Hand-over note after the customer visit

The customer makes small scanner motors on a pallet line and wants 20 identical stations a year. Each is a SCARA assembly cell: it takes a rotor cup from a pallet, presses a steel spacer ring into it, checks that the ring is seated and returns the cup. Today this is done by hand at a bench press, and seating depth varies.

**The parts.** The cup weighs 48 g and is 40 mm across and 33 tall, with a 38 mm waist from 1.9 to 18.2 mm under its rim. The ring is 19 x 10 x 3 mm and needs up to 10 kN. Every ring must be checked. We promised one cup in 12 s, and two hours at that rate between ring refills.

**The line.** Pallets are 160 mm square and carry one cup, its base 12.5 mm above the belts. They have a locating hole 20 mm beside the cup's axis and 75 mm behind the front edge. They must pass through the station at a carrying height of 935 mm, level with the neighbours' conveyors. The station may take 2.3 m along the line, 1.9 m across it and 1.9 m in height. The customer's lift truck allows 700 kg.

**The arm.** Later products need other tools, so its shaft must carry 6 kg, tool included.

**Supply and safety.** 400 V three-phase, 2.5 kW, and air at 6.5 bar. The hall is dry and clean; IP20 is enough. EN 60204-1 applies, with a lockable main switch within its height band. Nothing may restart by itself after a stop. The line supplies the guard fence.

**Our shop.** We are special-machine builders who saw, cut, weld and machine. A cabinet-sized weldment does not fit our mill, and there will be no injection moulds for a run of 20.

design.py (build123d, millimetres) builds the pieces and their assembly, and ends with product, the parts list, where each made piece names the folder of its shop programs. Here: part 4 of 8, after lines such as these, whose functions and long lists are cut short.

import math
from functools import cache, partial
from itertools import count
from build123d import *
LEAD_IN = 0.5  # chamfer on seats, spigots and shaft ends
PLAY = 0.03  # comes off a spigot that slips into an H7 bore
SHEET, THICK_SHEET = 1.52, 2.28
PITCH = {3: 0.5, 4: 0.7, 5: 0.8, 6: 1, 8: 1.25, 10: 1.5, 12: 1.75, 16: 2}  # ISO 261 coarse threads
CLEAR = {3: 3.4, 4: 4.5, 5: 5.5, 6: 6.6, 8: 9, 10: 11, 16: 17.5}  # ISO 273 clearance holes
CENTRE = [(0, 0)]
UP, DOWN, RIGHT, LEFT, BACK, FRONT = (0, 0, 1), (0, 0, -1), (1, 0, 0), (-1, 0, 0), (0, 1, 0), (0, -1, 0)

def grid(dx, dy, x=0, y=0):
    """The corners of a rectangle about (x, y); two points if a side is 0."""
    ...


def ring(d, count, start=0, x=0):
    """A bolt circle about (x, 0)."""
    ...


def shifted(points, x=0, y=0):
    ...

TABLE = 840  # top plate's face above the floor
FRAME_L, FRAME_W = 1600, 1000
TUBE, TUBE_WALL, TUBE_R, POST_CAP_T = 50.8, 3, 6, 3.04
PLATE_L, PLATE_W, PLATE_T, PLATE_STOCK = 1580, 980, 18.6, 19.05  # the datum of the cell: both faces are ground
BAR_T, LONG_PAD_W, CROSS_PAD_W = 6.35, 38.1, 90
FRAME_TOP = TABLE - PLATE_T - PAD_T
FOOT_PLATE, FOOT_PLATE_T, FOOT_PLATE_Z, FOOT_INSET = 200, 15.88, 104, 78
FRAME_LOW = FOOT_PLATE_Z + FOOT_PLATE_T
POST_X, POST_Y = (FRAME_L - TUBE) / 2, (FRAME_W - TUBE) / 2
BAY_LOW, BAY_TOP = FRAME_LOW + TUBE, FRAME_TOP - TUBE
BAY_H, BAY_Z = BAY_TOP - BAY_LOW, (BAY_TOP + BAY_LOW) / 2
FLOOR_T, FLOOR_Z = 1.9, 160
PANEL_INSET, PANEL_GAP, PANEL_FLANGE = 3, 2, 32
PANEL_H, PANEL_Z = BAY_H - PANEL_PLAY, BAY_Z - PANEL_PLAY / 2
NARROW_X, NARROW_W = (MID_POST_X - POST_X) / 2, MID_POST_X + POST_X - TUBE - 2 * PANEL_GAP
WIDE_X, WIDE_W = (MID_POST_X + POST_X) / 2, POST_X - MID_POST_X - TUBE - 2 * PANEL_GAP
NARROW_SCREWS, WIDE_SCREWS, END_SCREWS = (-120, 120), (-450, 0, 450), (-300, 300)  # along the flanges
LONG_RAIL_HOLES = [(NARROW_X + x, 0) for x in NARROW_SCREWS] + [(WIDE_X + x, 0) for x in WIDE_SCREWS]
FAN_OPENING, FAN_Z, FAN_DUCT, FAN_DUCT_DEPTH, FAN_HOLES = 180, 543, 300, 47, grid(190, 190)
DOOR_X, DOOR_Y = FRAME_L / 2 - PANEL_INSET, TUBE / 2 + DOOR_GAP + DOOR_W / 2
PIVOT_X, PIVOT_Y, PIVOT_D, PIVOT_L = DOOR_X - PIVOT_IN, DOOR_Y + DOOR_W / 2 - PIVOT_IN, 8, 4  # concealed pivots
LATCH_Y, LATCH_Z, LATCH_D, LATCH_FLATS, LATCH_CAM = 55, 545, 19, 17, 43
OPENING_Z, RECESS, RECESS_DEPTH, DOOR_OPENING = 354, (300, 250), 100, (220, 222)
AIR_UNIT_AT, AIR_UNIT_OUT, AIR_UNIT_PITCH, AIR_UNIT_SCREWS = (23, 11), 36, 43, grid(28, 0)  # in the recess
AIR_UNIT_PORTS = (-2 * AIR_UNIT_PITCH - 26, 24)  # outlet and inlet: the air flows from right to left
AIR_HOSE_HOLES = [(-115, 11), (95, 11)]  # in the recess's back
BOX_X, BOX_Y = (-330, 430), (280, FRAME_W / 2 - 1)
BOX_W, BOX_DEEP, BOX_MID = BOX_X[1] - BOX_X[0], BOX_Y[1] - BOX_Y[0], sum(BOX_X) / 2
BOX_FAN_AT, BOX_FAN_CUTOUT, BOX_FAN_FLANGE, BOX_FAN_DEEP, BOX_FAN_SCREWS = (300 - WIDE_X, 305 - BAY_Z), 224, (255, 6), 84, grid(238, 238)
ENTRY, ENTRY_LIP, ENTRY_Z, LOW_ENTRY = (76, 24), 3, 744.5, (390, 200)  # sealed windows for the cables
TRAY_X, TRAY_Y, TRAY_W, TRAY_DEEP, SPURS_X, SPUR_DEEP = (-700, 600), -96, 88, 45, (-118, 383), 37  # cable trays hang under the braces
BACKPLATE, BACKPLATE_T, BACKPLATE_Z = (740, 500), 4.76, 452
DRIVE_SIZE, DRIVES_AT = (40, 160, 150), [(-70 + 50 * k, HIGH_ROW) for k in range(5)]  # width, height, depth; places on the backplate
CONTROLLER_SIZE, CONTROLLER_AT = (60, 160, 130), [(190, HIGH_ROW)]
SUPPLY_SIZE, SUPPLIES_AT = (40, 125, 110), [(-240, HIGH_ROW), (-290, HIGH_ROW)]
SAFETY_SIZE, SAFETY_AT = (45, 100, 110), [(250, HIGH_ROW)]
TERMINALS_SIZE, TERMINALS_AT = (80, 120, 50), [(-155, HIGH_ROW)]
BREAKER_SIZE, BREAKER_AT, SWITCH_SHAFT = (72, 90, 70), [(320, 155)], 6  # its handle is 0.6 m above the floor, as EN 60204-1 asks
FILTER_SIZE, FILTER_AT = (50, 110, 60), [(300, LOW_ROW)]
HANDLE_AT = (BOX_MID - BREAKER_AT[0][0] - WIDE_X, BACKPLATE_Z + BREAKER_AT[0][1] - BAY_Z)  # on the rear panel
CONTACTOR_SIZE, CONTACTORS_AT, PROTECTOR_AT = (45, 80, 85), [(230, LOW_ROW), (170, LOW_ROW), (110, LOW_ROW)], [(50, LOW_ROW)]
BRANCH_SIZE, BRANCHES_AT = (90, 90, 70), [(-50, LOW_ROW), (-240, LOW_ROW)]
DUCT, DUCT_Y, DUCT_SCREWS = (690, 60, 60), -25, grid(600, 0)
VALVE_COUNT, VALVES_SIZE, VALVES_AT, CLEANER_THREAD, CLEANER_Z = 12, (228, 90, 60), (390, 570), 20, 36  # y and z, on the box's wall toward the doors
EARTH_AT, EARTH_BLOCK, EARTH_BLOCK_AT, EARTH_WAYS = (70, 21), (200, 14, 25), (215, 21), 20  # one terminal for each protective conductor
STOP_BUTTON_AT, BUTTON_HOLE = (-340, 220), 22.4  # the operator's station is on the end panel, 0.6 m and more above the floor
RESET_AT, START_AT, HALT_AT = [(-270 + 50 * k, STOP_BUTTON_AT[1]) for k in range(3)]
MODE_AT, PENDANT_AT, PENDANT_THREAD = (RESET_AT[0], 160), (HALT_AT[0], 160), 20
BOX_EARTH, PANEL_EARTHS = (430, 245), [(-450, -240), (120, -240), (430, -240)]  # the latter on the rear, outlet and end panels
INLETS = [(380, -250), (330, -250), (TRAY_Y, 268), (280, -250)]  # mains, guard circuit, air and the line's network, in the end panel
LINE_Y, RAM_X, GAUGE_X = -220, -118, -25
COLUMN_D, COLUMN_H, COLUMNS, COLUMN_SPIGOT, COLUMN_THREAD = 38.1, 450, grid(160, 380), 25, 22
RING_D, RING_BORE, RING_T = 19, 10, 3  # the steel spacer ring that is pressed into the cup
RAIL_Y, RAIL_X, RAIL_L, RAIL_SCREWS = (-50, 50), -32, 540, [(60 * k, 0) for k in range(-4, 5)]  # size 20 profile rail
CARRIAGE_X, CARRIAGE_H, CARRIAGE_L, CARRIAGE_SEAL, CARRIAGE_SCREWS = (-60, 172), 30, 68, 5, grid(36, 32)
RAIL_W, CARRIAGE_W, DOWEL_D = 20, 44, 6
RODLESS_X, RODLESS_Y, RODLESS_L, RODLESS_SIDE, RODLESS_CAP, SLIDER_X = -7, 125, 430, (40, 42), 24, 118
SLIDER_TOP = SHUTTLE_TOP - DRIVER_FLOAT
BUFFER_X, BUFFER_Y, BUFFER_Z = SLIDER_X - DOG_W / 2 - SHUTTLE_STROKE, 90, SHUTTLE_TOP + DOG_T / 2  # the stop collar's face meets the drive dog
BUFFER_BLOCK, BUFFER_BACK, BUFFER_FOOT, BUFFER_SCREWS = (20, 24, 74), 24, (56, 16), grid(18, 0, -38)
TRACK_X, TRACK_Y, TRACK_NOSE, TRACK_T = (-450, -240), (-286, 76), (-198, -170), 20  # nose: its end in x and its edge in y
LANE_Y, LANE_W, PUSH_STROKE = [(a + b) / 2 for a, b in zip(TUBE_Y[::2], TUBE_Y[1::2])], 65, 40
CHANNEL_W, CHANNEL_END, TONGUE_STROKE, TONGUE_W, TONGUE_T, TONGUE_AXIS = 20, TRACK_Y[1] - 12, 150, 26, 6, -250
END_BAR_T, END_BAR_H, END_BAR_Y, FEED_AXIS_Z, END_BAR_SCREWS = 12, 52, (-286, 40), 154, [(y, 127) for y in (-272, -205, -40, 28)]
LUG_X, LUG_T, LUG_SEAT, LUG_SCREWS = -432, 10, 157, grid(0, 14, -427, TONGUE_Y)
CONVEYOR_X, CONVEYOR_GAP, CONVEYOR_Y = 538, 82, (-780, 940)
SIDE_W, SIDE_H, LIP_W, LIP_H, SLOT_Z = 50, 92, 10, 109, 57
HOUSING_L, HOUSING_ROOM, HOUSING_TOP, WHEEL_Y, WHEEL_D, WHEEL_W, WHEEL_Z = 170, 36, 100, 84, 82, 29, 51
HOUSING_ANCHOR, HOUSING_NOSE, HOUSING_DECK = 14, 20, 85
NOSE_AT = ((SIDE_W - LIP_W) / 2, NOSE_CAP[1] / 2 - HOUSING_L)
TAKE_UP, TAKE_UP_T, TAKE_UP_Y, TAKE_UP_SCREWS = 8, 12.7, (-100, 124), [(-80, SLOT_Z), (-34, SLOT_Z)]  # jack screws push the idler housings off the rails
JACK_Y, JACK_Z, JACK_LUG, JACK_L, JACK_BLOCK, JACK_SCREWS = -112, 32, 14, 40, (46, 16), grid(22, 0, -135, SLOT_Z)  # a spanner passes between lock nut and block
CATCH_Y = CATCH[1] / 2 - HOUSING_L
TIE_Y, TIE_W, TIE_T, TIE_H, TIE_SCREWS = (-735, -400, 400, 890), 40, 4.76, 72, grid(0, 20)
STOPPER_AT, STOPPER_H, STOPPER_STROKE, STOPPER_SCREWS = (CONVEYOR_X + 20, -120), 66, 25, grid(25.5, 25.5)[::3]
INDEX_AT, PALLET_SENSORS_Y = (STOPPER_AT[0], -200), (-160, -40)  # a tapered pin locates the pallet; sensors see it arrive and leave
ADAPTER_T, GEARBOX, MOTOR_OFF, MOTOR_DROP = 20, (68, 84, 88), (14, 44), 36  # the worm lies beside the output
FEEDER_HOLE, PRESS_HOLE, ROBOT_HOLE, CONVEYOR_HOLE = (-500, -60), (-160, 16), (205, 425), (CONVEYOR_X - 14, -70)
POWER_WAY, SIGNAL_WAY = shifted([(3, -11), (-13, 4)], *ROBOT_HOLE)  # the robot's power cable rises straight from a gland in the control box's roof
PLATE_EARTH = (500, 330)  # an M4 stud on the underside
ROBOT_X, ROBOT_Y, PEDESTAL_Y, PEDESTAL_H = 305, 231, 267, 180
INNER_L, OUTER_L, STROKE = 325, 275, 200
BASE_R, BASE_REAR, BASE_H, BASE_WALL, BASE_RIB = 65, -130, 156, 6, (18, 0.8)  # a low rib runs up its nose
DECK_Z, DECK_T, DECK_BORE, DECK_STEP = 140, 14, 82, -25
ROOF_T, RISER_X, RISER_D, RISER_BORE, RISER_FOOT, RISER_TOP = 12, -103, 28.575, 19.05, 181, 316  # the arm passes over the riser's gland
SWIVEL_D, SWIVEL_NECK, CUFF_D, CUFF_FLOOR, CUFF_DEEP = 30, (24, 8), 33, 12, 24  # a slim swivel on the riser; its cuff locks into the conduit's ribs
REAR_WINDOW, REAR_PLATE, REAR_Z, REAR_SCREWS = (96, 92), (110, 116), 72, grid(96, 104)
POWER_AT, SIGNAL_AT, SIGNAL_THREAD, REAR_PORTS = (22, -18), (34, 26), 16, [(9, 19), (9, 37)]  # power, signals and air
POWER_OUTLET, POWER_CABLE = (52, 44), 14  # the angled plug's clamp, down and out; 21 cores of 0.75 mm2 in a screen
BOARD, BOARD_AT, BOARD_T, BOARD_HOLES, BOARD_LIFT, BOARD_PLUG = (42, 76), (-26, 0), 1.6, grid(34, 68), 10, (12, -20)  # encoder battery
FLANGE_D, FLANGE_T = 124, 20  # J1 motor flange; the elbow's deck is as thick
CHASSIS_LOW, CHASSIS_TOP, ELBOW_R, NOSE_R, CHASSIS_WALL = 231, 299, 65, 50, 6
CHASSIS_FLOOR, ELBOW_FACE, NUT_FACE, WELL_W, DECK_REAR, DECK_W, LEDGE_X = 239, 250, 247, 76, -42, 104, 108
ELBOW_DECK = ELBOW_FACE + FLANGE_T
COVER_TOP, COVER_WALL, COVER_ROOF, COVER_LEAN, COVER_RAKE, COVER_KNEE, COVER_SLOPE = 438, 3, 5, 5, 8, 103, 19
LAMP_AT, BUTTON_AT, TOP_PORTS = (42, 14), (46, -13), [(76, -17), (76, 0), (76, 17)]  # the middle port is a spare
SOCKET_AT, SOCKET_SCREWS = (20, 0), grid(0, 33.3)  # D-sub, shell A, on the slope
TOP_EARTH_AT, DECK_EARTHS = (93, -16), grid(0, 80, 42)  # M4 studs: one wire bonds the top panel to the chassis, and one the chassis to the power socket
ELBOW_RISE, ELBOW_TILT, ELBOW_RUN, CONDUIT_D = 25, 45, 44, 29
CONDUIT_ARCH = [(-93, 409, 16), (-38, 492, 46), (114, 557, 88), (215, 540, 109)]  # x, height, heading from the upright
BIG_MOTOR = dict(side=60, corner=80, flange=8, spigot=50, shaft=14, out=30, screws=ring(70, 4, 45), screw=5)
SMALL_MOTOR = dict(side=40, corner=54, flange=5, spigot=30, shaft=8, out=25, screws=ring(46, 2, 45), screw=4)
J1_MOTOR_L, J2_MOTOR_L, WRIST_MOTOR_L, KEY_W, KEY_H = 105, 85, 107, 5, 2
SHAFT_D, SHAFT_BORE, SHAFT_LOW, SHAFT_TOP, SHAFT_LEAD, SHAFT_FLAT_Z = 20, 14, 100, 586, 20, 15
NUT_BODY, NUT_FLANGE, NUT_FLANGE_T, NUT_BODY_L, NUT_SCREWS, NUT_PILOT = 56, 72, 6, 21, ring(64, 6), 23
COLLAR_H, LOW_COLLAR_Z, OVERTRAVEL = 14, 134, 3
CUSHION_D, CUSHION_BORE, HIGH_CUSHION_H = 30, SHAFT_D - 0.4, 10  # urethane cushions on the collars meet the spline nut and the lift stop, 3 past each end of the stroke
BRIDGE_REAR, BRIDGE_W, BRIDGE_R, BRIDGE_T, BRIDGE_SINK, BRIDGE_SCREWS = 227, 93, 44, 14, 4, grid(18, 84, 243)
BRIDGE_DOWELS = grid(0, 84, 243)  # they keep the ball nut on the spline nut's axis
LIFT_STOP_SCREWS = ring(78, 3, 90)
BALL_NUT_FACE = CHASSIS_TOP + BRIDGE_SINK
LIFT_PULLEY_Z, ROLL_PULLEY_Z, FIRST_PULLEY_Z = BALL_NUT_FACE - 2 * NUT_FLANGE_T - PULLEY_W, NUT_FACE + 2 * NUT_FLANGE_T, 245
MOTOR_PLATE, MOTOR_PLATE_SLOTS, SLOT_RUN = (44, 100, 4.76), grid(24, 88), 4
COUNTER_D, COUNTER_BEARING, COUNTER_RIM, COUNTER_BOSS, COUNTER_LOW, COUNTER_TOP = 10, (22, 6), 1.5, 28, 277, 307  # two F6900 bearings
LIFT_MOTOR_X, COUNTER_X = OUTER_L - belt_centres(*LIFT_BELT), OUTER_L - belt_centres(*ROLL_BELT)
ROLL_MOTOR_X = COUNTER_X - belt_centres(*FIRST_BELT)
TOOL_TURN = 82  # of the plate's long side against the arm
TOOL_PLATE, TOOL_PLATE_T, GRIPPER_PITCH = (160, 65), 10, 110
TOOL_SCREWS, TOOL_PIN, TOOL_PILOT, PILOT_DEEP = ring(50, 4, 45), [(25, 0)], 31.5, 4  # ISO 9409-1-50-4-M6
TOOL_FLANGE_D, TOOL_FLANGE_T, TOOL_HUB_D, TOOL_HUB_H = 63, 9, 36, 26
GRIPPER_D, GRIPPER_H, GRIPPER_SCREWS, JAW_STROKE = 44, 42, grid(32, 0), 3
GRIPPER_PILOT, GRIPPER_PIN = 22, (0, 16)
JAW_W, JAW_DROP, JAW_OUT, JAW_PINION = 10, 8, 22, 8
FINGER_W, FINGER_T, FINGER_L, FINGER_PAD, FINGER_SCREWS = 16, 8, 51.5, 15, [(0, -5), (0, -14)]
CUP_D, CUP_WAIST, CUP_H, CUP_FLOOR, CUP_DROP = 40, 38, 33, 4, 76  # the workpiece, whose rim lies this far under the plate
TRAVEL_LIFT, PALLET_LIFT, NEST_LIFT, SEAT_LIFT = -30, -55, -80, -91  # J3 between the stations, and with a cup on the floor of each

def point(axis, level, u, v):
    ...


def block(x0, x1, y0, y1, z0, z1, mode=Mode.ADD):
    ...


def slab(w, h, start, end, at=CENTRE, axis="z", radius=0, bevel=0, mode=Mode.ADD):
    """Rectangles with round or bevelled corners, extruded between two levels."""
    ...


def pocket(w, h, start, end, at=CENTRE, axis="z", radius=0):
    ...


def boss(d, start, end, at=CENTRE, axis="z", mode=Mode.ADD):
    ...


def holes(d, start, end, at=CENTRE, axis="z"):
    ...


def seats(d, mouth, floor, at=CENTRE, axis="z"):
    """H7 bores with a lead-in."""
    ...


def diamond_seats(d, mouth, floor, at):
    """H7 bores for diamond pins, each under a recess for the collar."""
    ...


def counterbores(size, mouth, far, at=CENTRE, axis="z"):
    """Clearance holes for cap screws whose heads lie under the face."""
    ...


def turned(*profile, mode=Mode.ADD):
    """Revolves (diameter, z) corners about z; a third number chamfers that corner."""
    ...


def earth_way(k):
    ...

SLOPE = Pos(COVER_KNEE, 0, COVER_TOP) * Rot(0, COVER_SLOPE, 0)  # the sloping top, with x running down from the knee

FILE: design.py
@cache
def make_nut_bridge():
    rear = BRIDGE_REAR - OUTER_L
    with BuildPart() as bridge:
        with BuildSketch():
            Circle(BRIDGE_R)
            Polygon((rear, -BRIDGE_W / 2), (-16, -BRIDGE_W / 2), (0, -BRIDGE_R), (0, BRIDGE_R), (-16, BRIDGE_W / 2), (rear, BRIDGE_W / 2), align=None)
        extrude(amount=BRIDGE_T)
        holes(NUT_FLANGE + 1, 0, BRIDGE_SINK)
        seats(NUT_BODY, BRIDGE_SINK, BRIDGE_T)
        holes(4, 0, BRIDGE_T, NUT_SCREWS + LIFT_STOP_SCREWS)
        holes(CLEAR[5], 0, BRIDGE_T, shifted(BRIDGE_SCREWS, -OUTER_L))
        seats(5, 0, BRIDGE_T, shifted(BRIDGE_DOWELS, -OUTER_L))
    return bridge.part


@cache
def make_lift_stop():
    """It stands over the ball nut, and the upper collar's cushion meets it past the end of the stroke."""
    top = SHAFT_TOP - COLLAR_H - HIGH_CUSHION_H - STROKE - OVERTRAVEL - CHASSIS_TOP - BRIDGE_T
    with BuildPart() as stop:
        turned((57, 0, LEAD_IN), (86, 0, LEAD_IN), (86, 5, LEAD_IN), (63, 5), (63, 16, 1), (48, 16), (48, 31, 1), (36, 31), (36, top, LEAD_IN), (24, top, 1), (24, 27), (42, 27), (42, 12), (57, 12))
        holes(CLEAR[4], 0, 5, LIFT_STOP_SCREWS)
    return stop.part


def clamp_slit(d, z0, z1):
    """A slit on the +x side, with an M4 screw across it."""
    middle = [((d + SHAFT_D) / 4 - 0.5, (z0 + z1) / 2)]
    block(0, d, -0.75, 0.75, z0, z1, Mode.SUBTRACT)
    holes(4, 0, d, middle, "y")
    holes(CLEAR[4], -d, 0, middle, "y")
    holes(7.4, -d, -5, middle, "y")


@cache
def make_collar():
    with BuildPart() as collar:
        turned((SHAFT_D, 0, LEAD_IN), (2 * SHAFT_D, 0, 1), (2 * SHAFT_D, COLLAR_H, 1), (SHAFT_D, COLLAR_H, LEAD_IN))
        clamp_slit(2 * SHAFT_D, 0, COLLAR_H)
    return collar.part


# ---- Tool

@cache
def make_tool_flange():
    with BuildPart() as flange:
        turned((SHAFT_D, PILOT_DEEP), (TOOL_PILOT, PILOT_DEEP), (TOOL_PILOT, 0, LEAD_IN), (TOOL_FLANGE_D, 0, LEAD_IN), (TOOL_FLANGE_D, TOOL_FLANGE_T, 1), (TOOL_HUB_D, TOOL_FLANGE_T), (TOOL_HUB_D, TOOL_HUB_H, 1), (SHAFT_D, TOOL_HUB_H, LEAD_IN))
        block(0, TOOL_HUB_D, -TOOL_HUB_D, TOOL_HUB_D, TOOL_FLANGE_T + 3, TOOL_FLANGE_T + 4.5, Mode.SUBTRACT)
        clamp_slit(TOOL_HUB_D, TOOL_FLANGE_T + 4, TOOL_HUB_H)
        holes(6, 0, TOOL_FLANGE_T, TOOL_SCREWS)
        seats(DOWEL_D, 0, TOOL_FLANGE_T, TOOL_PIN)
        holes(4, -TOOL_HUB_D, 0, [(0, SHAFT_FLAT_Z)], "x")  # a set screw clocks it on the shaft's flat
    return flange.part


@cache
def make_tool_plate():
    stations = grid(GRIPPER_PITCH, 0)
    with BuildPart() as plate:
        slab(*TOOL_PLATE, -TOOL_PLATE_T, 0, bevel=3)
        boss(TOOL_PILOT - PLAY, 0, PILOT_DEEP - 0.5)
        holes(SHAFT_D + 1, 0, PILOT_DEEP)
        holes(SHAFT_BORE, -TOOL_PLATE_T, 0)
        seats(GRIPPER_PILOT, -TOOL_PLATE_T, 0, stations)
        seats(3, -TOOL_PLATE_T, 0, [(x, -math.copysign(GRIPPER_PIN[1], x)) for x, _ in stations])
        diamond_seats(DOWEL_D, 0, -TOOL_PLATE_T, TOOL_PIN)
        counterbores(6, -TOOL_PLATE_T, 0, TOOL_SCREWS)
        counterbores(4, 0, -TOOL_PLATE_T, [(x + u, v) for x, _ in stations for u, v in GRIPPER_SCREWS])
    return plate.part


@cache
def make_gripper_body():
    with BuildPart() as body:
        turned((0, -GRIPPER_H), (GRIPPER_D, -GRIPPER_H, 1), (GRIPPER_D, 0, 1), (GRIPPER_PILOT - PLAY, 0), (GRIPPER_PILOT - PLAY, 3, LEAD_IN), (0, 3))
        block(12, 25, -14, 14, 4 - GRIPPER_H, -2)  # port block
        slab(4, 22, 25, 28, grid(18, 0, 0, -GRIPPER_H / 2), "x")  # end switches
        pocket(JAW_W + 0.1, GRIPPER_D + 2, -GRIPPER_H, 3 - GRIPPER_H)  # T-slot for the jaws
        pocket(JAW_W + 4.1, GRIPPER_D + 2, 2.95 - GRIPPER_H, 7.05 - GRIPPER_H)
        holes(4, -10, 0, GRIPPER_SCREWS)
        seats(3, 0, -6, [GRIPPER_PIN])
        holes(4.05, -GRIPPER_H, 15 - GRIPPER_H)
        holes(6.05, 12 - GRIPPER_H, 15 - GRIPPER_H)
        holes(4, 19, 25, [(0, -GRIPPER_H / 2)], "x")  # push-in port
    return body.part


@cache
def make_gripper_jaw():
    """It slides along +y; a pinion couples its rack to that of the other jaw."""
    with BuildPart() as jaw:
        block(-JAW_W / 2, JAW_W / 2, 10, JAW_OUT, -GRIPPER_H - 2 * JAW_DROP - 2, 3 - GRIPPER_H)
        block(-JAW_W / 2 - 2, JAW_W / 2 + 2, 10, JAW_OUT, 3 - GRIPPER_H, 7 - GRIPPER_H)
        block(JAW_PINION / 2 + 0.05, JAW_W / 2 + 2, -6, 10, 3 - GRIPPER_H, 7 - GRIPPER_H)
        holes(3, JAW_OUT - 9, JAW_OUT, shifted(FINGER_SCREWS, 0, -GRIPPER_H), "y")
    return jaw.part


@cache
def make_gripper_pinion():
    with BuildPart() as pinion:
        turned((0, 3), (JAW_PINION, 3), (JAW_PINION, 7), (4, 7), (4, 12.05), (6, 12.05), (6, 14.95), (0, 14.95))
    return pinion.part


@cache
def make_finger():
    """Its seat lies on y = 0 and its top 1 under z = 0; the pad is hollowed to the workpiece's waist."""
    with BuildPart() as finger:
        block(-FINGER_W / 2, FINGER_W / 2, 0, FINGER_T, -FINGER_L, -1)
        block(-FINGER_W / 2, FINGER_W / 2, -4, 0, -FINGER_L, FINGER_PAD - FINGER_L)
        holes(CUP_WAIST, -FINGER_L, 0, [(0, -JAW_OUT)])
        holes(CLEAR[3], 0, FINGER_T, FINGER_SCREWS, "y")
    return finger.part


@cache
def make_rotor_cup():
    with BuildPart() as cup:
        turned((8, -CUP_H), (CUP_D, -CUP_H, 1), (CUP_D, -18.2), (CUP_WAIST, -18.2), (CUP_WAIST, -1.9), (CUP_D, -1.9), (CUP_D, 0, LEAD_IN), (CUP_D - 6, 0, LEAD_IN),
               (CUP_D - 6, 12 - CUP_H), (RING_D, 12 - CUP_H, LEAD_IN), (RING_D, CUP_FLOOR - CUP_H), (8, CUP_FLOOR - CUP_H, LEAD_IN))
    return cup.part


# ---- Places

def facing(way, level, at=CENTRE):
    """Places whose z points along way, at that level of the axis."""
    axis = "xyz"[[abs(c) for c in way].index(1)]
    return [Plane(point(axis, level, u, v), x_dir=BACK if axis == "x" else RIGHT, z_dir=way).location for u, v in at]


def on(frames, places):
    """The same places in each of the frames."""
    return [frame * place for frame in (frames if isinstance(frames, list) else [frames]) for place in places]


def second_pin(level, pair):
    """The place of the second of two pins, with its x on the line between them."""
    (x0, y0), (x, y) = pair
    return Plane((x, y, level), x_dir=(x - x0, y - y0, 0), z_dir=UP).location


def on_take_ups(level, at):
    """Places that face outward on both sides of the conveyor's idler end."""
    return [screw for place, end in IDLER_ENDS for screw in on(place, facing(RIGHT, level, [(end * y, z) for y, z in at]))]


def on_jacks(level):
    """Places along both jack screws."""
    return [place * facing((0, -end, 0), end * level, [(SIDE_W + TAKE_UP_T / 2, JACK_Z)])[0] for place, end in IDLER_ENDS]


CORNERS = grid(2 * POST_X, 2 * POST_Y)
RAIL_LOW, RAIL_HIGH = FRAME_LOW + TUBE / 2, FRAME_TOP - TUBE / 2
FEET = grid(FRAME_L - 2 * FOOT_INSET, FRAME_W - 2 * FOOT_INSET)
FOOT_PLATES = [Pos(x, y, FOOT_PLATE_Z) * Rot(0, 0, turn) for (x, y), turn in zip(grid(FRAME_L - FOOT_PLATE, FRAME_W - FOOT_PLATE), (180, 90, 270, 0))]
FRONT_WALL = Plane((0, PANEL_INSET - FRAME_W / 2, PANEL_Z), x_dir=LEFT, z_dir=BACK).location  # z points into the cabinet
REAR_WALL = Plane((0, FRAME_W / 2 + SHEET, BAY_Z), x_dir=RIGHT, z_dir=FRONT).location
END_WALL = Plane((-FRAME_L / 2 - SHEET, 0, BAY_Z), x_dir=BACK, z_dir=RIGHT).location
FAN_PANEL, OUTLET_PANEL, REAR_PANEL = FRONT_WALL * Pos(-NARROW_X, 0), REAR_WALL * Pos(NARROW_X, 0), REAR_WALL * Pos(WIDE_X, 0)
FAN_DUCTS = [place * Pos(0, FAN_Z - z, SHEET + FAN_DUCT_DEPTH) * Rot(0, 180, 0) for place, z in ((FAN_PANEL, PANEL_Z), (OUTLET_PANEL, BAY_Z))]
LIDS = [(REAR_PANEL, WIDE_SCREWS), (OUTLET_PANEL, NARROW_SCREWS), (END_WALL, END_SCREWS)]
PANEL_SCREWS = shifted(LONG_RAIL_HOLES, 0, -POST_Y)
REAR_NUTS, END_NUTS = [[(u, z) for z in (RAIL_LOW, RAIL_HIGH) for u in along] for along in ([x for x, _ in LONG_RAIL_HOLES], END_SCREWS)]
FRONT_DOOR, REAR_DOOR = [Plane((DOOR_X, y, BAY_Z), x_dir=FRONT, z_dir=LEFT).location for y in (-DOOR_Y, DOOR_Y)]
RECESS_BACK = FRONT_DOOR * Pos(0, OPENING_Z - BAY_Z, SHEET + RECESS_DEPTH) * Rot(0, 180, 0)
AIR_UNIT = RECESS_BACK * Pos(*AIR_UNIT_AT, SHEET)
LATCHES = [Plane((DOOR_X, side * LATCH_Y, LATCH_Z), x_dir=(0, side, 0), z_dir=LEFT).location for side in (-1, 1)]
PIVOTS = grid(0, 2 * PIVOT_Y, PIVOT_X)
CONTROL_BOX = Plane((BOX_MID, BOX_Y[0], BAY_Z), x_dir=LEFT, z_dir=BACK).location
BACKPLATE_BACK = CONTROL_BOX * Pos(0, BACKPLATE_Z - BAY_Z, SHEET + BAR_T)
BACKPLATE_FACE = BACKPLATE_BACK * Pos(0, 0, BACKPLATE_T)
HANDLE = REAR_PANEL * facing(DOWN, 0, [HANDLE_AT])[0]
BOX_FAN, PENDANT = REAR_PANEL * facing(DOWN, 0, [BOX_FAN_AT])[0], END_WALL * facing(DOWN, 0, [PENDANT_AT])[0]
ROOF_GLAND = Pos(*POWER_WAY, BAY_TOP)
ENTRIES = facing(BACK, BOX_Y[0], [(x, ENTRY_Z) for x in (SPURS_X[0], ROBOT_HOLE[0])]) + facing(RIGHT, BOX_X[0], [LOW_ENTRY]) + facing(LEFT, BOX_X[1], [(VALVES_AT[0], ENTRY_Z)])
MANIFOLD = Plane((BOX_X[1], *VALVES_AT), x_dir=DOWN, z_dir=RIGHT).location
SHEET_EARTHS = facing(RIGHT, BOX_X[0] + SHEET, [BOX_EARTH]) + [place * Pos(*at, SHEET) for (place, _), at in zip(LIDS, PANEL_EARTHS)]


TOP = Pos(0, 0, TABLE)
LINE = TOP * Pos(0, LINE_Y)
RAM, GAUGE = LINE * Pos(RAM_X, 0), LINE * Pos(GAUGE_X, 0)
COLLAR_SCREW = facing(FRONT, -5, [(14.5, COLLAR_H / 2)])
RAILS = on(LINE, [Pos(RAIL_X, y) for y in RAIL_Y])
CARRIAGES = on(LINE, [Pos(x, y) for x in CARRIAGE_X for y in RAIL_Y])
RODLESS, SLIDER = LINE * Pos(RODLESS_X, RODLESS_Y), LINE * Pos(SLIDER_X, RODLESS_Y, SLIDER_TOP)
BUFFER_SEAT = LINE * Pos(BUFFER_X - BUFFER_BACK, BUFFER_Y)
BUFFER = BUFFER_SEAT * facing(RIGHT, BUFFER_BACK, [(0, BUFFER_Z)])[0]
TIED_COLUMN = RAM * Pos(*COLUMNS[1]) * Rot(0, 0, 90)
END_BAR = TOP * facing(RIGHT, TRACK_X[0] - END_BAR_T)[0]
PUSH_CYLINDERS = on(END_BAR, [Pos(y, FEED_AXIS_Z) for y in LANE_Y])
TONGUE_CYLINDER = END_BAR * Pos(TONGUE_AXIS, FEED_AXIS_Z)
ROD_NUT = LUG_X - TRACK_X[0] + END_BAR_T  # where a lug begins, along its piston rod
BELT_LINE = TOP * Pos(CONVEYOR_X, sum(CONVEYOR_Y) / 2)
SIDES = [BELT_LINE * Rot(0, 0, turn) * Pos(CONVEYOR_GAP / 2, 0) for turn in (180, 0)]  # far from the doors, near them
RAIL_HALF = (CONVEYOR_Y[1] - CONVEYOR_Y[0]) / 2
HOUSINGS = [(side * Pos(0, end * (RAIL_HALF + TAKE_UP * (end == idle))), end) for side, idle in zip(SIDES, (-1, 1)) for end in (-1, 1)]
DRIVE_ENDS, IDLER_ENDS = HOUSINGS[1:3], HOUSINGS[::3]
RIGHT_HOUSINGS, LEFT_HOUSINGS = [place for place, _ in HOUSINGS[::2]], [place * Rot(0, 0, 180) for place, _ in HOUSINGS[1::2]]
NOSE_CAPS = [place * Pos(NOSE_AT[0], -end * NOSE_AT[1], HOUSING_DECK) * Rot(0, 0, 180 * (end > 0)) for place, end in HOUSINGS]
TAKE_UPS = [place * Plane((SIDE_W + TAKE_UP_T * (end < 0), 0, 0), x_dir=(0, end, 0), z_dir=(end, 0, 0)).location for place, end in IDLER_ENDS]
PALLET_SENSORS = on(TOP, [Plane((CONVEYOR_X + CONVEYOR_GAP / 2, y, SLOT_Z), x_dir=FRONT, z_dir=LEFT).location for y in PALLET_SENSORS_Y])
STOPPER, INDEX = TOP * Pos(*STOPPER_AT), TOP * Pos(*INDEX_AT)
WHEEL_AXES = [place * facing(RIGHT, 0, [(end * WHEEL_Y, WHEEL_Z)])[0] * Rot(0, 0, 90) for place, end in HOUSINGS]
DRIVE_AXIS, IDLER_AXIS = [place * Rot(0, 0, 90) for place in on(TOP, facing(RIGHT, CONVEYOR_X, [(CONVEYOR_Y[0] - WHEEL_Y, WHEEL_Z), (CONVEYOR_Y[1] + TAKE_UP + WHEEL_Y, WHEEL_Z)]))]
ADAPTER = DRIVE_AXIS * Rot(0, 0, -90) * Pos(0, 0, CONVEYOR_GAP / 2 + SIDE_W)
GEAR = ADAPTER * Pos(0, 0, ADAPTER_T)
GEAR_MOTOR = Pos((GEAR * Pos(MOTOR_OFF[0], -GEARBOX[2] / 2 - MOTOR_DROP, MOTOR_OFF[1])).position)
CATCH_BOXES = on(TOP, [Pos(CONVEYOR_X, CONVEYOR_Y[0] + CATCH_Y) * Rot(0, 0, turn) * Pos((CONVEYOR_GAP + SIDE_W) / 2, 0) for turn in (180, 0)])
TIES = on(TOP, [Pos(CONVEYOR_X, y) for y in TIE_Y])


PEDESTAL = TOP * Pos(ROBOT_X, PEDESTAL_Y)
J1 = TOP * Pos(ROBOT_X, ROBOT_Y, PEDESTAL_H) * Rot(0, 0, -90)
J2 = J1 * Pos(INNER_L, 0)
J3 = J2 * Pos(OUTER_L, 0)
OVER = Rot(180, 0, 0)
J1_UNIT, J2_UNIT = J1 * Pos(0, 0, BASE_H), J2 * Pos(0, 0, ELBOW_FACE) * OVER
J1_MOTOR, J2_MOTOR = J1_UNIT * Pos(0, 0, -FLANGE_T), J2_UNIT * Pos(0, 0, -FLANGE_T)
REAR = J1 * Plane((BASE_REAR, 0, REAR_Z), x_dir=FRONT, z_dir=LEFT).location
BOARD_SEAT = REAR * Pos(*BOARD_AT) * OVER

SWIVEL, POWER_SOCKET = J1 * Pos(RISER_X, 0, RISER_TOP), REAR * Pos(*POWER_AT, THICK_SHEET)
SPLINE_SEAT, BALL_NUT_SEAT = J3 * Pos(0, 0, NUT_FACE), J3 * Pos(0, 0, BALL_NUT_FACE) * OVER
LIFT_PLATE, ROLL_PLATE = J2 * Pos(LIFT_MOTOR_X, 0, CHASSIS_TOP), J2 * Pos(ROLL_MOTOR_X, 0, ELBOW_DECK)
LIFT_MOTOR, ROLL_MOTOR = on([LIFT_PLATE, ROLL_PLATE], [Pos(0, 0, MOTOR_PLATE[2]) * OVER])
LIFT_PINION, ROLL_PINION = J2 * Pos(LIFT_MOTOR_X, 0, LIFT_PULLEY_Z), J2 * Pos(ROLL_MOTOR_X, 0, FIRST_PULLEY_Z)
COUNTER = J2 * Pos(COUNTER_X, 0)
COUNTER_BEARINGS = on(COUNTER, [Pos(0, 0, COUNTER_LOW), Pos(0, 0, COUNTER_TOP) * OVER])
ROOF, RAMP = J2 * Pos(0, 0, COVER_TOP), J2 * SLOPE
USER_SOCKET = RAMP * Pos(*SOCKET_AT)
PANEL_EARTH, CHASSIS_EARTHS = ROOF * facing(DOWN, -SHEET, [TOP_EARTH_AT])[0], on(J2, facing(UP, ELBOW_DECK, DECK_EARTHS))
COLLARS = on(J3, [Pos(0, 0, LOW_COLLAR_Z), Pos(0, 0, SHAFT_TOP - COLLAR_H)])
TOOL = J3 * Pos(0, 0, SHAFT_LOW) * Rot(0, 0, TOOL_TURN)
GRIPPERS = on(TOOL, [Rot(0, 0, turn) * Pos(-GRIPPER_PITCH / 2, 0, -TOOL_PLATE_T) for turn in (0, 180)])
CUPS = on(GRIPPERS, [Pos(0, 0, -CUP_DROP)])
JAW_PINIONS = on(GRIPPERS, [Pos(0, 0, -GRIPPER_H)])
JAWS = on(GRIPPERS, [Rot(0, 0, 0), Rot(0, 0, 180)])
FINGERS = on(JAWS, [Pos(0, JAW_OUT, -GRIPPER_H)])


# ---- Words for the product's sheet

S235, AL, AL_SHEET, A356, O1 = "mild steel S235", "aluminium 6061-T6", "aluminium 5052-H32", "aluminium A356", "tool steel O1"
FRAME_PAINT, WHITE_PAINT, CONVEYOR_PAINT = "#c9cce6 paint", "#f6f3f7 paint", "#857f94 paint"
WHITE_ANODISED, CONVEYOR_GREY, NICKEL = "#eeeef2 anodised aluminium", "#857c96 anodised aluminium", "#eeeeee nickel"


DIAMOND_PIN = "diamond locating pin with shoulder, hardened and ground: shank 6 p6 x 7, collar 8 x 2, head 5.97 x 6 with lands of 1"
RIVETED_RAILS = [f"Long rail-{k}" for k in (1, 3, 2, 4) for _ in LONG_RAIL_HOLES] + [f"End rail-{k}" for k in (1, 2) for _ in END_SCREWS]


def made(folder, material, finish, threads=None, **more):
    return {"folder": folder, "material": material, "finish": finish, **({"threads": threads} if threads else {}), **more}


def bought(name, material=None, finish=None, grams=None, threads=None, **more):
    words = {"bought": name, "material": material, "finish": finish, "grams": grams, "threads": threads, **more}
    return {word: value for word, value in words.items() if value is not None}


def male(d, start, end, pitch=None):
    return [{"male": True, "d": d, "pitch": pitch or PITCH[d], "from": [0, 0, start], "to": [0, 0, end]}]


def female(d, start, end, at=CENTRE, axis="z", pitch=None):
    return [{"male": False, "d": d, "pitch": pitch or PITCH[d], "from": point(axis, start, u, v), "to": point(axis, end, u, v)} for u, v in at]


def copies(name, first, last):
    return [f"{name}-{k}" for k in range(first, last + 1)]


def put(names, way=None, travel=None, **more):
    return {"put": names, **({"from": way, "travel": travel} if way else {}), **more}


def earth_stud(k, inward):
    """The steps that fit the k-th earth stud in a sheet."""
    return [put([f"Earth screw-{k}"], [-c for c in inward], 13), *[put([copy], inward, 12) for copy in (f"Earth washer-{k + 2}", f"Earth lug-{k + 2}", f"Earth nut-{k}")]]


def idler_end(k, housing, bearing, outward):
    """The steps that fit the k-th idler housing with its take-up. A sleeve through the plate presses on the bearing's inner ring."""
    return [{"group": f"idler end {k}", "steps": [
                put([housing]),
                put([f"Wheel bearing outer-{bearing}", f"Wheel bearing inner-{bearing}"], [-c for c in outward], 60),
                put([f"Take-up plate-{k}"], outward, 20),
                put(copies("Idler screw", 4 * k - 3, 4 * k), outward, 28)]},
            put([f"@idler end {k}"], outward, 60),
            put(copies("Take-up screw", 4 * k - 3, 4 * k - 2), outward, 23),
            put([f"Jack block-{k}"], outward, 20),
            put(copies("Take-up screw", 4 * k - 1, 4 * k), outward, 23),
            put([f"Jack nut-{k}"], FRONT, 40),
            put([f"Jack screw-{k}"], FRONT, 45)]


def cartridge(k):
    """The steps that build the k-th magazine tube and set it in the block."""
    return [{"group": f"cartridge {k}", "steps": [
                put([f"Tube cap-{k}"]),
                put([f"Ring rod-{k}"], DOWN, 15),
                put([f"Magazine tube-{k}"], DOWN, 400),
                put([f"Gate screw-{k}"], LEFT, 10)]},
            put([f"@cartridge {k}"], UP, 40)]


def where(place, x=0, y=0, z=0):
    return [round(c, 3) for c in (place * Pos(x, y, z)).position]


def toward(place, x=0, y=0, z=0):
    return [round(b - a, 3) for a, b in zip(place.position, (place * Pos(x, y, z)).position)]


def joint(kind, name, parent, child, place, axis, travel=None, **more):
    return {"name": name, "type": kind, "on": parent, "moves": child, "at": where(place), "axis": axis, **({"range": travel} if travel else {}), **more}


def drive(name, fixed, moving, rated, peak, speed, **more):
    return {"joint": name, "by": [fixed, moving], "rated": rated, "peak": peak, "speed": speed, **more}


def joined(how, first, *others):
    return [[first, other, how] for other in others]


def over(x, y, turn):
    """The joint angles that bring the shaft over (x, y) with the tool plate at that angle to the x axis."""
    dx, dy = x - ROBOT_X, ROBOT_Y - y
    elbow = -math.acos((dx ** 2 + dy ** 2 - INNER_L ** 2 - OUTER_L ** 2) / (2 * INNER_L * OUTER_L))
    shoulder = math.atan2(dx, dy) - math.atan2(OUTER_L * math.sin(elbow), INNER_L + OUTER_L * math.cos(elbow))
    shoulder, elbow = round(math.degrees(shoulder), 2), round(math.degrees(elbow), 2)
    return {"shoulder": shoulder, "elbow": elbow, "roll": round(turn + 90 - TOOL_TURN - shoulder - elbow, 2)}


def visit(x, y, gripper, lift, jaws, seconds=0.25, **others):
    """One gripper takes a cup at (x, y), or leaves one there. The tool plate lies along y, so that the other gripper hangs clear."""
    jaw = f"jaw {gripper}"
    return [{"move": {**over(x, y + (2 * gripper - 3) * GRIPPER_PITCH / 2, -90), jaw: JAW_STROKE - jaws, **others}, "seconds": seconds},
            {"move": {"lift": lift}, "seconds": 0.2}, {"move": {jaw: jaws}, "seconds": 0.1}, {"move": {"lift": TRAVEL_LIFT}, "seconds": 0.2}]


POWER, SIGNAL, AIR, EARTH = "dark grey rubber", "light grey plastic", "clear", "green plastic"
WORLD, UNDER = Pos(), BAY_TOP + 30  # cables rise from the trays to this height, under the top plate


def run(body, place, *corners, bend=24):
    """Straight runs through corners given in that place, joined by arcs."""
    points = [(place * Pos(*corner)).position for corner in corners]
    legs = [b - a for a, b in zip(points, points[1:])]
    stops = [(points[0], legs[0])]
    for k, (a, b) in enumerate(zip(legs, legs[1:])):
        cut = min(bend * math.tan(math.radians(a.get_angle(b)) / 2), a.length * (0.48 if k else 0.95), b.length * (0.48 if k < len(legs) - 2 else 0.95))
        if cut > 0.5:
            stops += [(points[k + 1] - a.normalized() * cut, a), (points[k + 1] + b.normalized() * cut, b)]
    return [[body, [round(c, 2) for c in p], [round(c, 3) for c in way.normalized()]] for p, way in stops + [(points[-1], legs[-1])]]


def cable(d, finish, *runs):
    """It hangs free between one run and the next."""
    return {"d": d, "finish": finish, "through": [stop for stops in runs for stop in stops]}


def fixed(d, finish, *corners):
    return cable(d, finish, run("frame", WORLD, *corners, bend=4 * d))


def twin(*corners):
    """The two leads of a reed switch, side by side."""
    return [fixed(1.4, finish, *[Vector(corner) + (side, side, side) for corner in corners]) for finish, side in (("brown plastic", -0.5), ("blue plastic", 0.5))]


def terminal(size, at, row, dx=0, dy=0):
    """A point on the upper (1) or lower (-1) terminals of a unit."""
    return where(BACKPLATE_FACE, at[0] + dx, at[1] + row * size[1] / 4 + dy, size[2] + 10)


def link(d, finish, a, b, k):
    """From one terminal to another: straight across to a neighbour or to the other row, else by the wiring duct."""
    rim = where(BACKPLATE_FACE, z=DUCT[2])[1]
    near, far = [(end[0], max(end[1], rim) + 4 * d, end[2]) for end in (a, b)]
    if abs(a[0] - b[0]) >= 8 * d + 30:
        _, y, z = where(BACKPLATE_FACE, 0, DUCT_Y + 8 * (k % 6) - 20, 8 + 5.5 * (k // 6))
        return fixed(d, finish, a, near, (*near[:2], z), (a[0], y, z), (b[0], y, z), (*far[:2], z), far, b)
    if abs(a[2] - b[2]) > 3 * DUCT[1]:
        first, second = [a[2] + share * (b[2] - a[2]) for share in (0.4, 0.6)]
        return fixed(d, finish, a, near, (*near[:2], first), (*far[:2], second), far, b)
    out = max(near[1], far[1])
    return fixed(d, finish, a, (a[0], out, a[2]), (b[0], out, b[2]), b)


def in_tray(lane):
    """A cable's place across a tray or a window of the box, and its height."""
    return 8 * (lane % 8) - 28, ENTRY_Z + 6.5 * (lane // 8 - 1)


def to_window(start, x, lane):
    """From a terminal up the open side of the box, toward its window at x."""
    (u, z), out = in_tray(lane), BOX_Y[1] - 10 - 4 * (lane % 4)
    return [start, (start[0], out, start[2]), (start[0], out, z), (x + u, BOX_Y[0] + 70, z)]


def to_spur(start, lane):
    """From a valve, over the corner of the box, into the spur on that side."""
    (u, z), out = in_tray(lane), start[0] + 32 + 5 * (lane % 8)
    return [start, (out, *start[1:]), (out, start[1], z + 40), (SPURS_X[1] + u, BOX_Y[0] - 30, z + 40), (SPURS_X[1] + u, BOX_Y[0] - 100, z)]


def along_tray(spur, lane, x):
    u, z = in_tray(lane)
    return [(spur + u, TRAY_Y + u, z), (x, TRAY_Y + u, z)]


def to_table(spur, lane, x, y, height):
    """Along the trays, and up through the top plate at (x, y)."""
    u, z = in_tray(lane)
    if y > 0 and abs(x - spur) < TRAY_W:
        way = [(spur + u, y + 40, z), (spur + u, y + 30, UNDER - 15)]
    else:
        way = [*along_tray(spur, lane, x), (x, TRAY_Y + u, UNDER - 15)]
    return [*way, (x, y, UNDER + 15), (x, y, TABLE + height)]


def over_roof(start, lane, x, y):
    """From a terminal out by the second window, and back over the box's roof to a point under (x, y)."""
    u, z = in_tray(lane)
    across_x, high = ROBOT_HOLE[0] + u, UNDER + 8
    return [*to_window(start, ROBOT_HOLE[0], lane), (across_x, BOX_Y[0] - 50, z), (across_x, BOX_Y[0] - 50, high), (x, y, high)]


def by_floor(y, x, inside):
    """From the box's low window down to the cabinet's floor, and along it to x."""
    floor = FLOOR_Z + FLOOR_T + 6
    return [(BOX_X[0] + inside, y, LOW_ENTRY[1]), (BOX_X[0] - 30, y, LOW_ENTRY[1]), (BOX_X[0] - 90, y, floor), (x, y, floor)]


def in_hole(hole, k):
    """The place of the k-th cable in a large hole of the top plate."""
    return shifted(ring(30, 10) + ring(12, 4), *hole)[k]


def valve(k, row, dy=0):
    """A port of the k-th valve; 0 is the inlet, with the soft-start and dump valve and the pressure switch."""
    return where(MANIFOLD, ((k + 0.5) / VALVE_COUNT - 0.5) * VALVES_SIZE[0], row * VALVES_SIZE[1] / 4 + dy, VALVES_SIZE[2] + 10)


def channel(k):
    return terminal(CONTROLLER_SIZE, CONTROLLER_AT[0], -1, 7 * (k % 5) - 14, 9 * (k // 5) - 13.5)


def control_links():
    """The wiring between the units on the backplate."""
    breaker, mains, safety, rail, controller, protector = [partial(terminal, size, at[0]) for size, at in (
        (BREAKER_SIZE, BREAKER_AT), (FILTER_SIZE, FILTER_AT), (SAFETY_SIZE, SAFETY_AT), (TERMINALS_SIZE, TERMINALS_AT), (CONTROLLER_SIZE, CONTROLLER_AT), (CONTACTOR_SIZE, PROTECTOR_AT))]
    drives, supplies, contactors, branches = [[partial(terminal, size, at) for at in places] for size, places in (
        (DRIVE_SIZE, DRIVES_AT), (SUPPLY_SIZE, SUPPLIES_AT), (CONTACTOR_SIZE, CONTACTORS_AT), (BRANCH_SIZE, BRANCHES_AT))]
    links = [(9, POWER, a, b) for a, b in ((breaker(1, -14), mains(1)), (mains(-1, 7), contactors[0](-1, -6)), (contactors[0](1, 6), contactors[1](1, -6)), (contactors[1](-1, 6), branches[0](-1)),
                                           (mains(-1, -7), branches[1](-1)), (contactors[1](-1, -6), protector(-1)), (protector(1, -6), contactors[2](1, 6)))]
    links += [(7, POWER, branches[0](1, 18 * k - 36), drive(1, -6, 12)) for k, drive in enumerate(drives)]
    links += [(6, POWER, branches[1](1, -18 * k), supply(1)) for k, supply in enumerate(supplies)]
    links += [(5, finish, drive(-1, dx, 9 * k - 14), rail(-1, 12 * k - 18, dx)) for k, drive in enumerate(drives[:4]) for dx, finish in ((-6, POWER), (6, SIGNAL))]
    low_volts = [(supplies[0](-1), rail(1, -18, -9)), (supplies[1](-1, -6), rail(1, -9, -9)), (supplies[1](-1, 6), drives[0](1, 6, 12)), (rail(1, 0, -9), channel(19)), (rail(1, 9, -9), safety(-1, -9, -6))]
    signals = [(channel(18), rail(1, 18, -9)), (channel(17), contactors[2](1, -8, 5)), (controller(1, -8), drives[4](1, 6, -12))]
    stop_circuit = [(safety(-1, 9, -6), contactors[0](1, -8, 5)), (safety(-1, 0, -6), contactors[1](1, 8, 5)), (safety(-1, -9, 6), channel(16)), (safety(-1, 0, 6), drives[4](1, 6))]
    chains = [(a(1, 6, dy), b(1, -6, dy)) for a, b in zip(drives, drives[1:]) for dy in (-12, 0)]  # bus and safe torque off
    links += [(4, SIGNAL, a, b) for a, b in low_volts + signals + stop_circuit + chains]
    return [link(*wire, k) for k, wire in enumerate(links)]


def inlet_way(k):
    """Up from the floor outside the end panel, and in by the k-th gland."""
    x, y = INLETS[k]
    return [where(END_WALL, x, y + rise, z) for rise, z in ((12 - BAY_Z - y, -80), (0, -80), (0, 70))]


def mains_cord():
    cord, inlet = inlet_way(0), terminal(BREAKER_SIZE, BREAKER_AT[0], -1, 12)
    return [*cord, *by_floor(LOW_ENTRY[0] - 10, cord[2][0] + 70, 36)[::-1], (BOX_X[0] + 36, inlet[1] + 50, inlet[2]), inlet]


def earth_wires():
    """Each runs from a terminal of its own on the earth block."""
    ways = (where(BACKPLATE_FACE, EARTH_BLOCK_AT[0] + earth_way(k), EARTH_BLOCK_AT[1], EARTH_BLOCK[2]) for k in reversed(range(EARTH_WAYS)))
    lug, bond = where(BACKPLATE_FACE, EARTH_AT[0] + 4.5, EARTH_AT[1], 1), where(TOP, PLATE_EARTH[0] - 4.5, PLATE_EARTH[1], -PLATE_T - 1)
    box, rear, outlet, end = [[where(place, 0, y, z) for y, z in ((-20, 24), (-14, 5), (-4.5, 1.5))] for place in SHEET_EARTHS]
    y, first = LOW_ENTRY[0], next(ways)
    *cord, low, high, _ = mains_cord()
    fork = Vector(low) + (Vector(high) - Vector(low)) * ((first[2] - low[2]) / (high[2] - low[2]))  # the cord's green and yellow core leaves its sheath here
    wires = [cable(4, EARTH, run("frame", WORLD, *cord, low, fork, (first[0], fork.Y, first[2]), first, bend=44))]
    for k, way in enumerate((box, [*by_floor(y + 30, outlet[0][0], 30), *outlet], [*by_floor(y + 24, end[0][0] + 60, 30), *end], rear)):
        start, out = next(ways), BOX_Y[1] - 56 + 7 * k
        wires.append(fixed(4, EARTH, start, (start[0], out, start[2]), (start[0], out, way[0][2] + 50), *way))
    wires.append(fixed(4, EARTH, *over_roof(next(ways), 15, bond[0] - 40, bond[1]), (bond[0] - 14, bond[1], bond[2] - 4), bond))
    units = [terminal(FILTER_SIZE, FILTER_AT[0], 1, 11), terminal(TERMINALS_SIZE, TERMINALS_AT[0], -1, 0, -13), *[terminal(SUPPLY_SIZE, at, 1, 0, -11) for at in SUPPLIES_AT],
             *[terminal(DRIVE_SIZE, at, -1, 0, -17) for at in DRIVES_AT]]
    wires += [link(3, EARTH, next(ways), unit, 42 + k) for k, unit in enumerate(units)]
    return wires + [link(4, EARTH, next(ways), lug, 51)]


def cabinet_cables():
    safety, controller, breakers = partial(terminal, SAFETY_SIZE, SAFETY_AT[0]), partial(terminal, CONTROLLER_SIZE, CONTROLLER_AT[0], 1), partial(terminal, BRANCH_SIZE, BRANCHES_AT[1], 1)
    guard, hose, network = [inlet_way(k) for k in (1, 2, 3)]
    fused, fan, spare, box_fan, port = breakers(18), where(FAN_DUCTS[1], 0, -93, -30), breakers(36), where(BOX_FAN, z=-BOX_FAN_DEEP), controller(12, -14)
    outlet, inlet = [run("front door", RECESS_BACK, (AIR_UNIT_AT[0] + end, y, SHEET + AIR_UNIT_OUT), (x, y, SHEET + AIR_UNIT_OUT), (x, y, -34), (x, y + 160, -34), (lane, y + 220, 50), (lane, y + 280, 50))
                     for end, (x, y), lane in zip(AIR_UNIT_PORTS, AIR_HOSE_HOLES, (-180, -168))]
    y, wall, feed = LOW_ENTRY[0], BOX_X[0] + 36, along_tray(SPURS_X[1], 16, 676)
    cables = [
        fixed(11, POWER, *mains_cord()),
        fixed(6, SIGNAL, *guard, *by_floor(y - 26, guard[2][0] + 90, 22)[::-1], (wall - 14, y + 60, safety(1)[2] + 30), (safety(1, 8)[0], y + 60, safety(1)[2]), safety(1, 8)),
        fixed(6, SIGNAL, *network, *by_floor(y, network[2][0] + 110, 52)[::-1], (wall + 16, y + 80, port[2] - 60), (port[0], y + 80, port[2]), port),
        fixed(6, POWER, fused, (fused[0], y + 10, fused[2]), (fused[0], y + 10, LOW_ENTRY[1]), *by_floor(y + 10, fan[0] + 60, 60), (*fan[:2], LOW_ENTRY[1] + 40), fan),
        fixed(5, POWER, spare, (spare[0], y, spare[2]), (spare[0], y, spare[2] + 50), (box_fan[0], y + 4, spare[2] + 50), (box_fan[0], y + 4, box_fan[2]), box_fan),
        cable(8, AIR, inlet, run("frame", WORLD, (676, -404, hose[2][2] - 12), (676, hose[2][1] - 40, hose[2][2] - 12), (600, *hose[2][1:]), *hose[::-1])),
        cable(8, AIR, outlet, run("frame", WORLD, (690, -416, feed[1][2] + 12), (690, feed[1][1], feed[1][2] + 12), (620, *feed[1][1:]), feed[0], *to_spur(valve(0, -1), 16)[::-1])),
    ]
    station = [(safety(1, -8), STOP_BUTTON_AT, 44), (safety(1, -8, 8), RESET_AT, 44), (safety(1, 0, 8), MODE_AT, 44), (safety(1, 8, 8), PENDANT_AT, 12),
               (controller(0, 14), START_AT, 44), (controller(12, 14), HALT_AT, 44), (controller(12), PENDANT_AT, 12)]
    for k, (start, at, depth) in enumerate(station):
        lane, end, x = 23 - k, where(END_WALL, *at, depth), TRAY_X[0] - 30 + 4 * k
        cables.append(fixed(5, SIGNAL, *to_window(start, SPURS_X[0], lane), *along_tray(SPURS_X[0], lane, x), (x, *end[1:]), end))
    for start, dy in ((channel(15), -7), (channel(14), 0), (safety(-1, 9, 6), 7)):  # to the valves' bus, the pressure switch and the dump valve
        end, out = valve(0, 1, dy), BOX_Y[1] - 24 + dy
        cables.append(fixed(5, SIGNAL, start, (start[0], out, start[2]), (start[0], out, ENTRY_Z + dy), (BOX_X[1] - 60, end[1] - 10, ENTRY_Z), (end[0] + 20, end[1] - 10, ENTRY_Z), (end[0] + 20, *end[1:]), end))
    return cables


def conduit(u=0, v=0):
    """The way from the floor of the swivel's cuff to that of the elbow's socket, u across and v outside the conduit's middle."""
    mouth, tilt = ROOF * Pos(0, 0, ELBOW_RISE) * Rot(0, -ELBOW_TILT, 0), Rot(0, 180, 0)
    places = [*[("frame", SWIVEL * Pos(0, 0, z)) for z in (CUFF_FLOOR, CUFF_FLOOR + CUFF_DEEP)],
              *[("inner arm", J1 * Pos(x, 0, z) * Rot(0, heading, 0)) for x, z, heading in CONDUIT_ARCH],
              *[("outer arm", mouth * Pos(0, 0, z) * tilt) for z in (ELBOW_RUN, ELBOW_RUN - CUFF_DEEP)]]
    return [[body, where(place, -v, u), toward(place, z=1)] for body, place in places]


def robot_cables():
    (power, encoders), ports = [[where(REAR, x, y, -10) for x, y in at] for at in ((POWER_AT, SIGNAL_AT), REAR_PORTS)]
    motors = [(J2_MOTOR * Rot(0, 0, 90), BIG_MOTOR, J2_MOTOR_L), (ROLL_MOTOR, SMALL_MOTOR, WRIST_MOTOR_L), (LIFT_MOTOR, SMALL_MOTOR, WRIST_MOTOR_L)]
    plugs = [(POWER, power, 32), (SIGNAL, encoders, 10)]  # finish, socket, and the motor's plug from its tail
    ends = [(4.5, finish, socket, [where(motor, dx, size["side"] / 2 + out, z - length + up) for dx, out, up in ((-24, 22, -8), (0, 22, 0), (0, 6, 0))]) for motor, size, length in motors for finish, socket, z in plugs]
    ends[:2] = [(d, finish, socket, [where(J2_MOTOR, -46, dx, -J2_MOTOR_L - 20), *way[1:]]) for dx, (d, finish, socket, way) in zip((-6, 6), ends)]
    ends += [(4, finish, socket, [where(ROOF, *at, -36), where(ROOF, *at, -depth)]) for finish, socket, at, depth in ((AIR, ports[0], TOP_PORTS[0], 12), (AIR, ports[1], TOP_PORTS[2], 12), (SIGNAL, power, BUTTON_AT, 16))]
    ends.append((4, SIGNAL, encoders, [where(ROOF, 30, 0, -23), where(ROOF, 90, 0, -23), where(USER_SOCKET, -8, 0, -15), where(USER_SOCKET, z=-8)]))
    bonded, earthed = [[where(place, -5, 0, z) for z in (110, 1)] for place in CHASSIS_EARTHS]
    ends.append((3, EARTH, power, earthed))
    cables = [cable(CONDUIT_D, "#ebe8ee plastic", conduit())]
    for (d, finish, socket, way), (u, v) in zip(ends, ring(13.6, 9) + grid(0, 4)):
        start = Vector(socket) + ((0, 0, 0) if finish == AIR else (0.8 * u, 0, 0.8 * v))
        base = run("frame", WORLD, start, start + (0, -40, 0), where(J1, RISER_X - v, u, DECK_Z), where(J1, RISER_X - v, u, RISER_TOP - 5), bend=14)
        cables.append(cable(d, finish, base, conduit(u, v), run("outer arm", WORLD, where(ROOF, v, u, 12), where(ROOF, v, u, -32), *way, bend=14)))
    for finish, socket, z in plugs:
        plug = Vector(where(J1_MOTOR, -BIG_MOTOR["side"] / 2 - 6, 0, z - J1_MOTOR_L))
        cables.append(fixed(4.5, finish, Vector(socket) + (0, 0, -7), Vector(socket) + (0, -24, -7), plug + (0, 22, 0), plug))
    start, plug = terminal(TERMINALS_SIZE, TERMINALS_AT[0], 1, ROBOT_HOLE[0] - POWER_WAY[0], 7), where(POWER_SOCKET, 0, -POWER_OUTLET[0], POWER_OUTLET[1])
    cables.append(fixed(POWER_CABLE, POWER, start, (*POWER_WAY, start[2]), (*POWER_WAY, TABLE + 40), (*plug[:2], plug[2] - 45), plug))
    (x, y), plug = SIGNAL_WAY, where(REAR, *SIGNAL_AT, THICK_SHEET + 44)
    cables.append(fixed(10, SIGNAL, *over_roof(terminal(TERMINALS_SIZE, TERMINALS_AT[0], 1, 18, 7), 10, x, y), (x, y, TABLE + 100), (x, plug[1] + 46, plug[2]), (plug[0], plug[1] + 46, plug[2]), plug))
    for k, (at, top) in enumerate(zip(REAR_PORTS, TOP_PORTS[::2])):
        x, y, port, side = *in_hole(ROBOT_HOLE, 1 + k), where(REAR, *at, THICK_SHEET + 9), 5 * k - 2.5
        cables.append(fixed(4, AIR, *to_spur(valve(8 + k, -1), 8 + k)[:3], (x, y, UNDER), (x, y, port[2] + 12 * k - 6), (port[0], port[1] + 46, port[2] + 12 * k - 6), port))
        cables.append(cable(4, AIR, run("outer arm", ROOF, (*top, 9), (*top, 40)),
                            run("shaft", TOOL, (side, 0, SHAFT_TOP - SHAFT_LOW + 10), (side, 0, -TOOL_PLATE_T - GRIPPER_H / 2), (math.copysign(GRIPPER_PITCH / 2 - 25, side), 0, -TOOL_PLATE_T - GRIPPER_H / 2), bend=14)))
        for finish, pole in (("brown plastic", -0.7), ("blue plastic", 0.7)):  # the gripper's switch; the plug on the user socket is left out
            bore = [where(TOOL, pole, -1.6 * side, z) for z in (SHAFT_TOP - SHAFT_LOW + 10, pole - TOOL_PLATE_T - GRIPPER_H / 2)]
            cables.append(cable(1.4, finish, run("outer arm", USER_SOCKET, (pole, 2 * side, 7), (pole, 2 * side, 40)),
                                run("shaft", WORLD, *bore, where(GRIPPERS[k], 28, 9, pole - GRIPPER_H / 2), bend=10)))
    battery = where(BOARD_SEAT, *BOARD_PLUG, BOARD_LIFT + BOARD_T + 6)
    return cables + [
        fixed(3, SIGNAL, battery, (battery[0], battery[1] - 20, battery[2]), (encoders[0], battery[1] - 20, encoders[2]), encoders),
        cable(3, EARTH, run("outer arm", WORLD, *[where(ROOF, TOP_EARTH_AT[0], TOP_EARTH_AT[1] - 5, z) for z in (-SHEET - 1, -22)], where(ROOF, 70, -36, -26), *bonded, bend=12)),
        cable(3, SIGNAL, run("outer arm", ROOF, (*BUTTON_AT, -16), (*BUTTON_AT, -30), (*LAMP_AT, -30), (*LAMP_AT, -14), bend=10)),
    ]
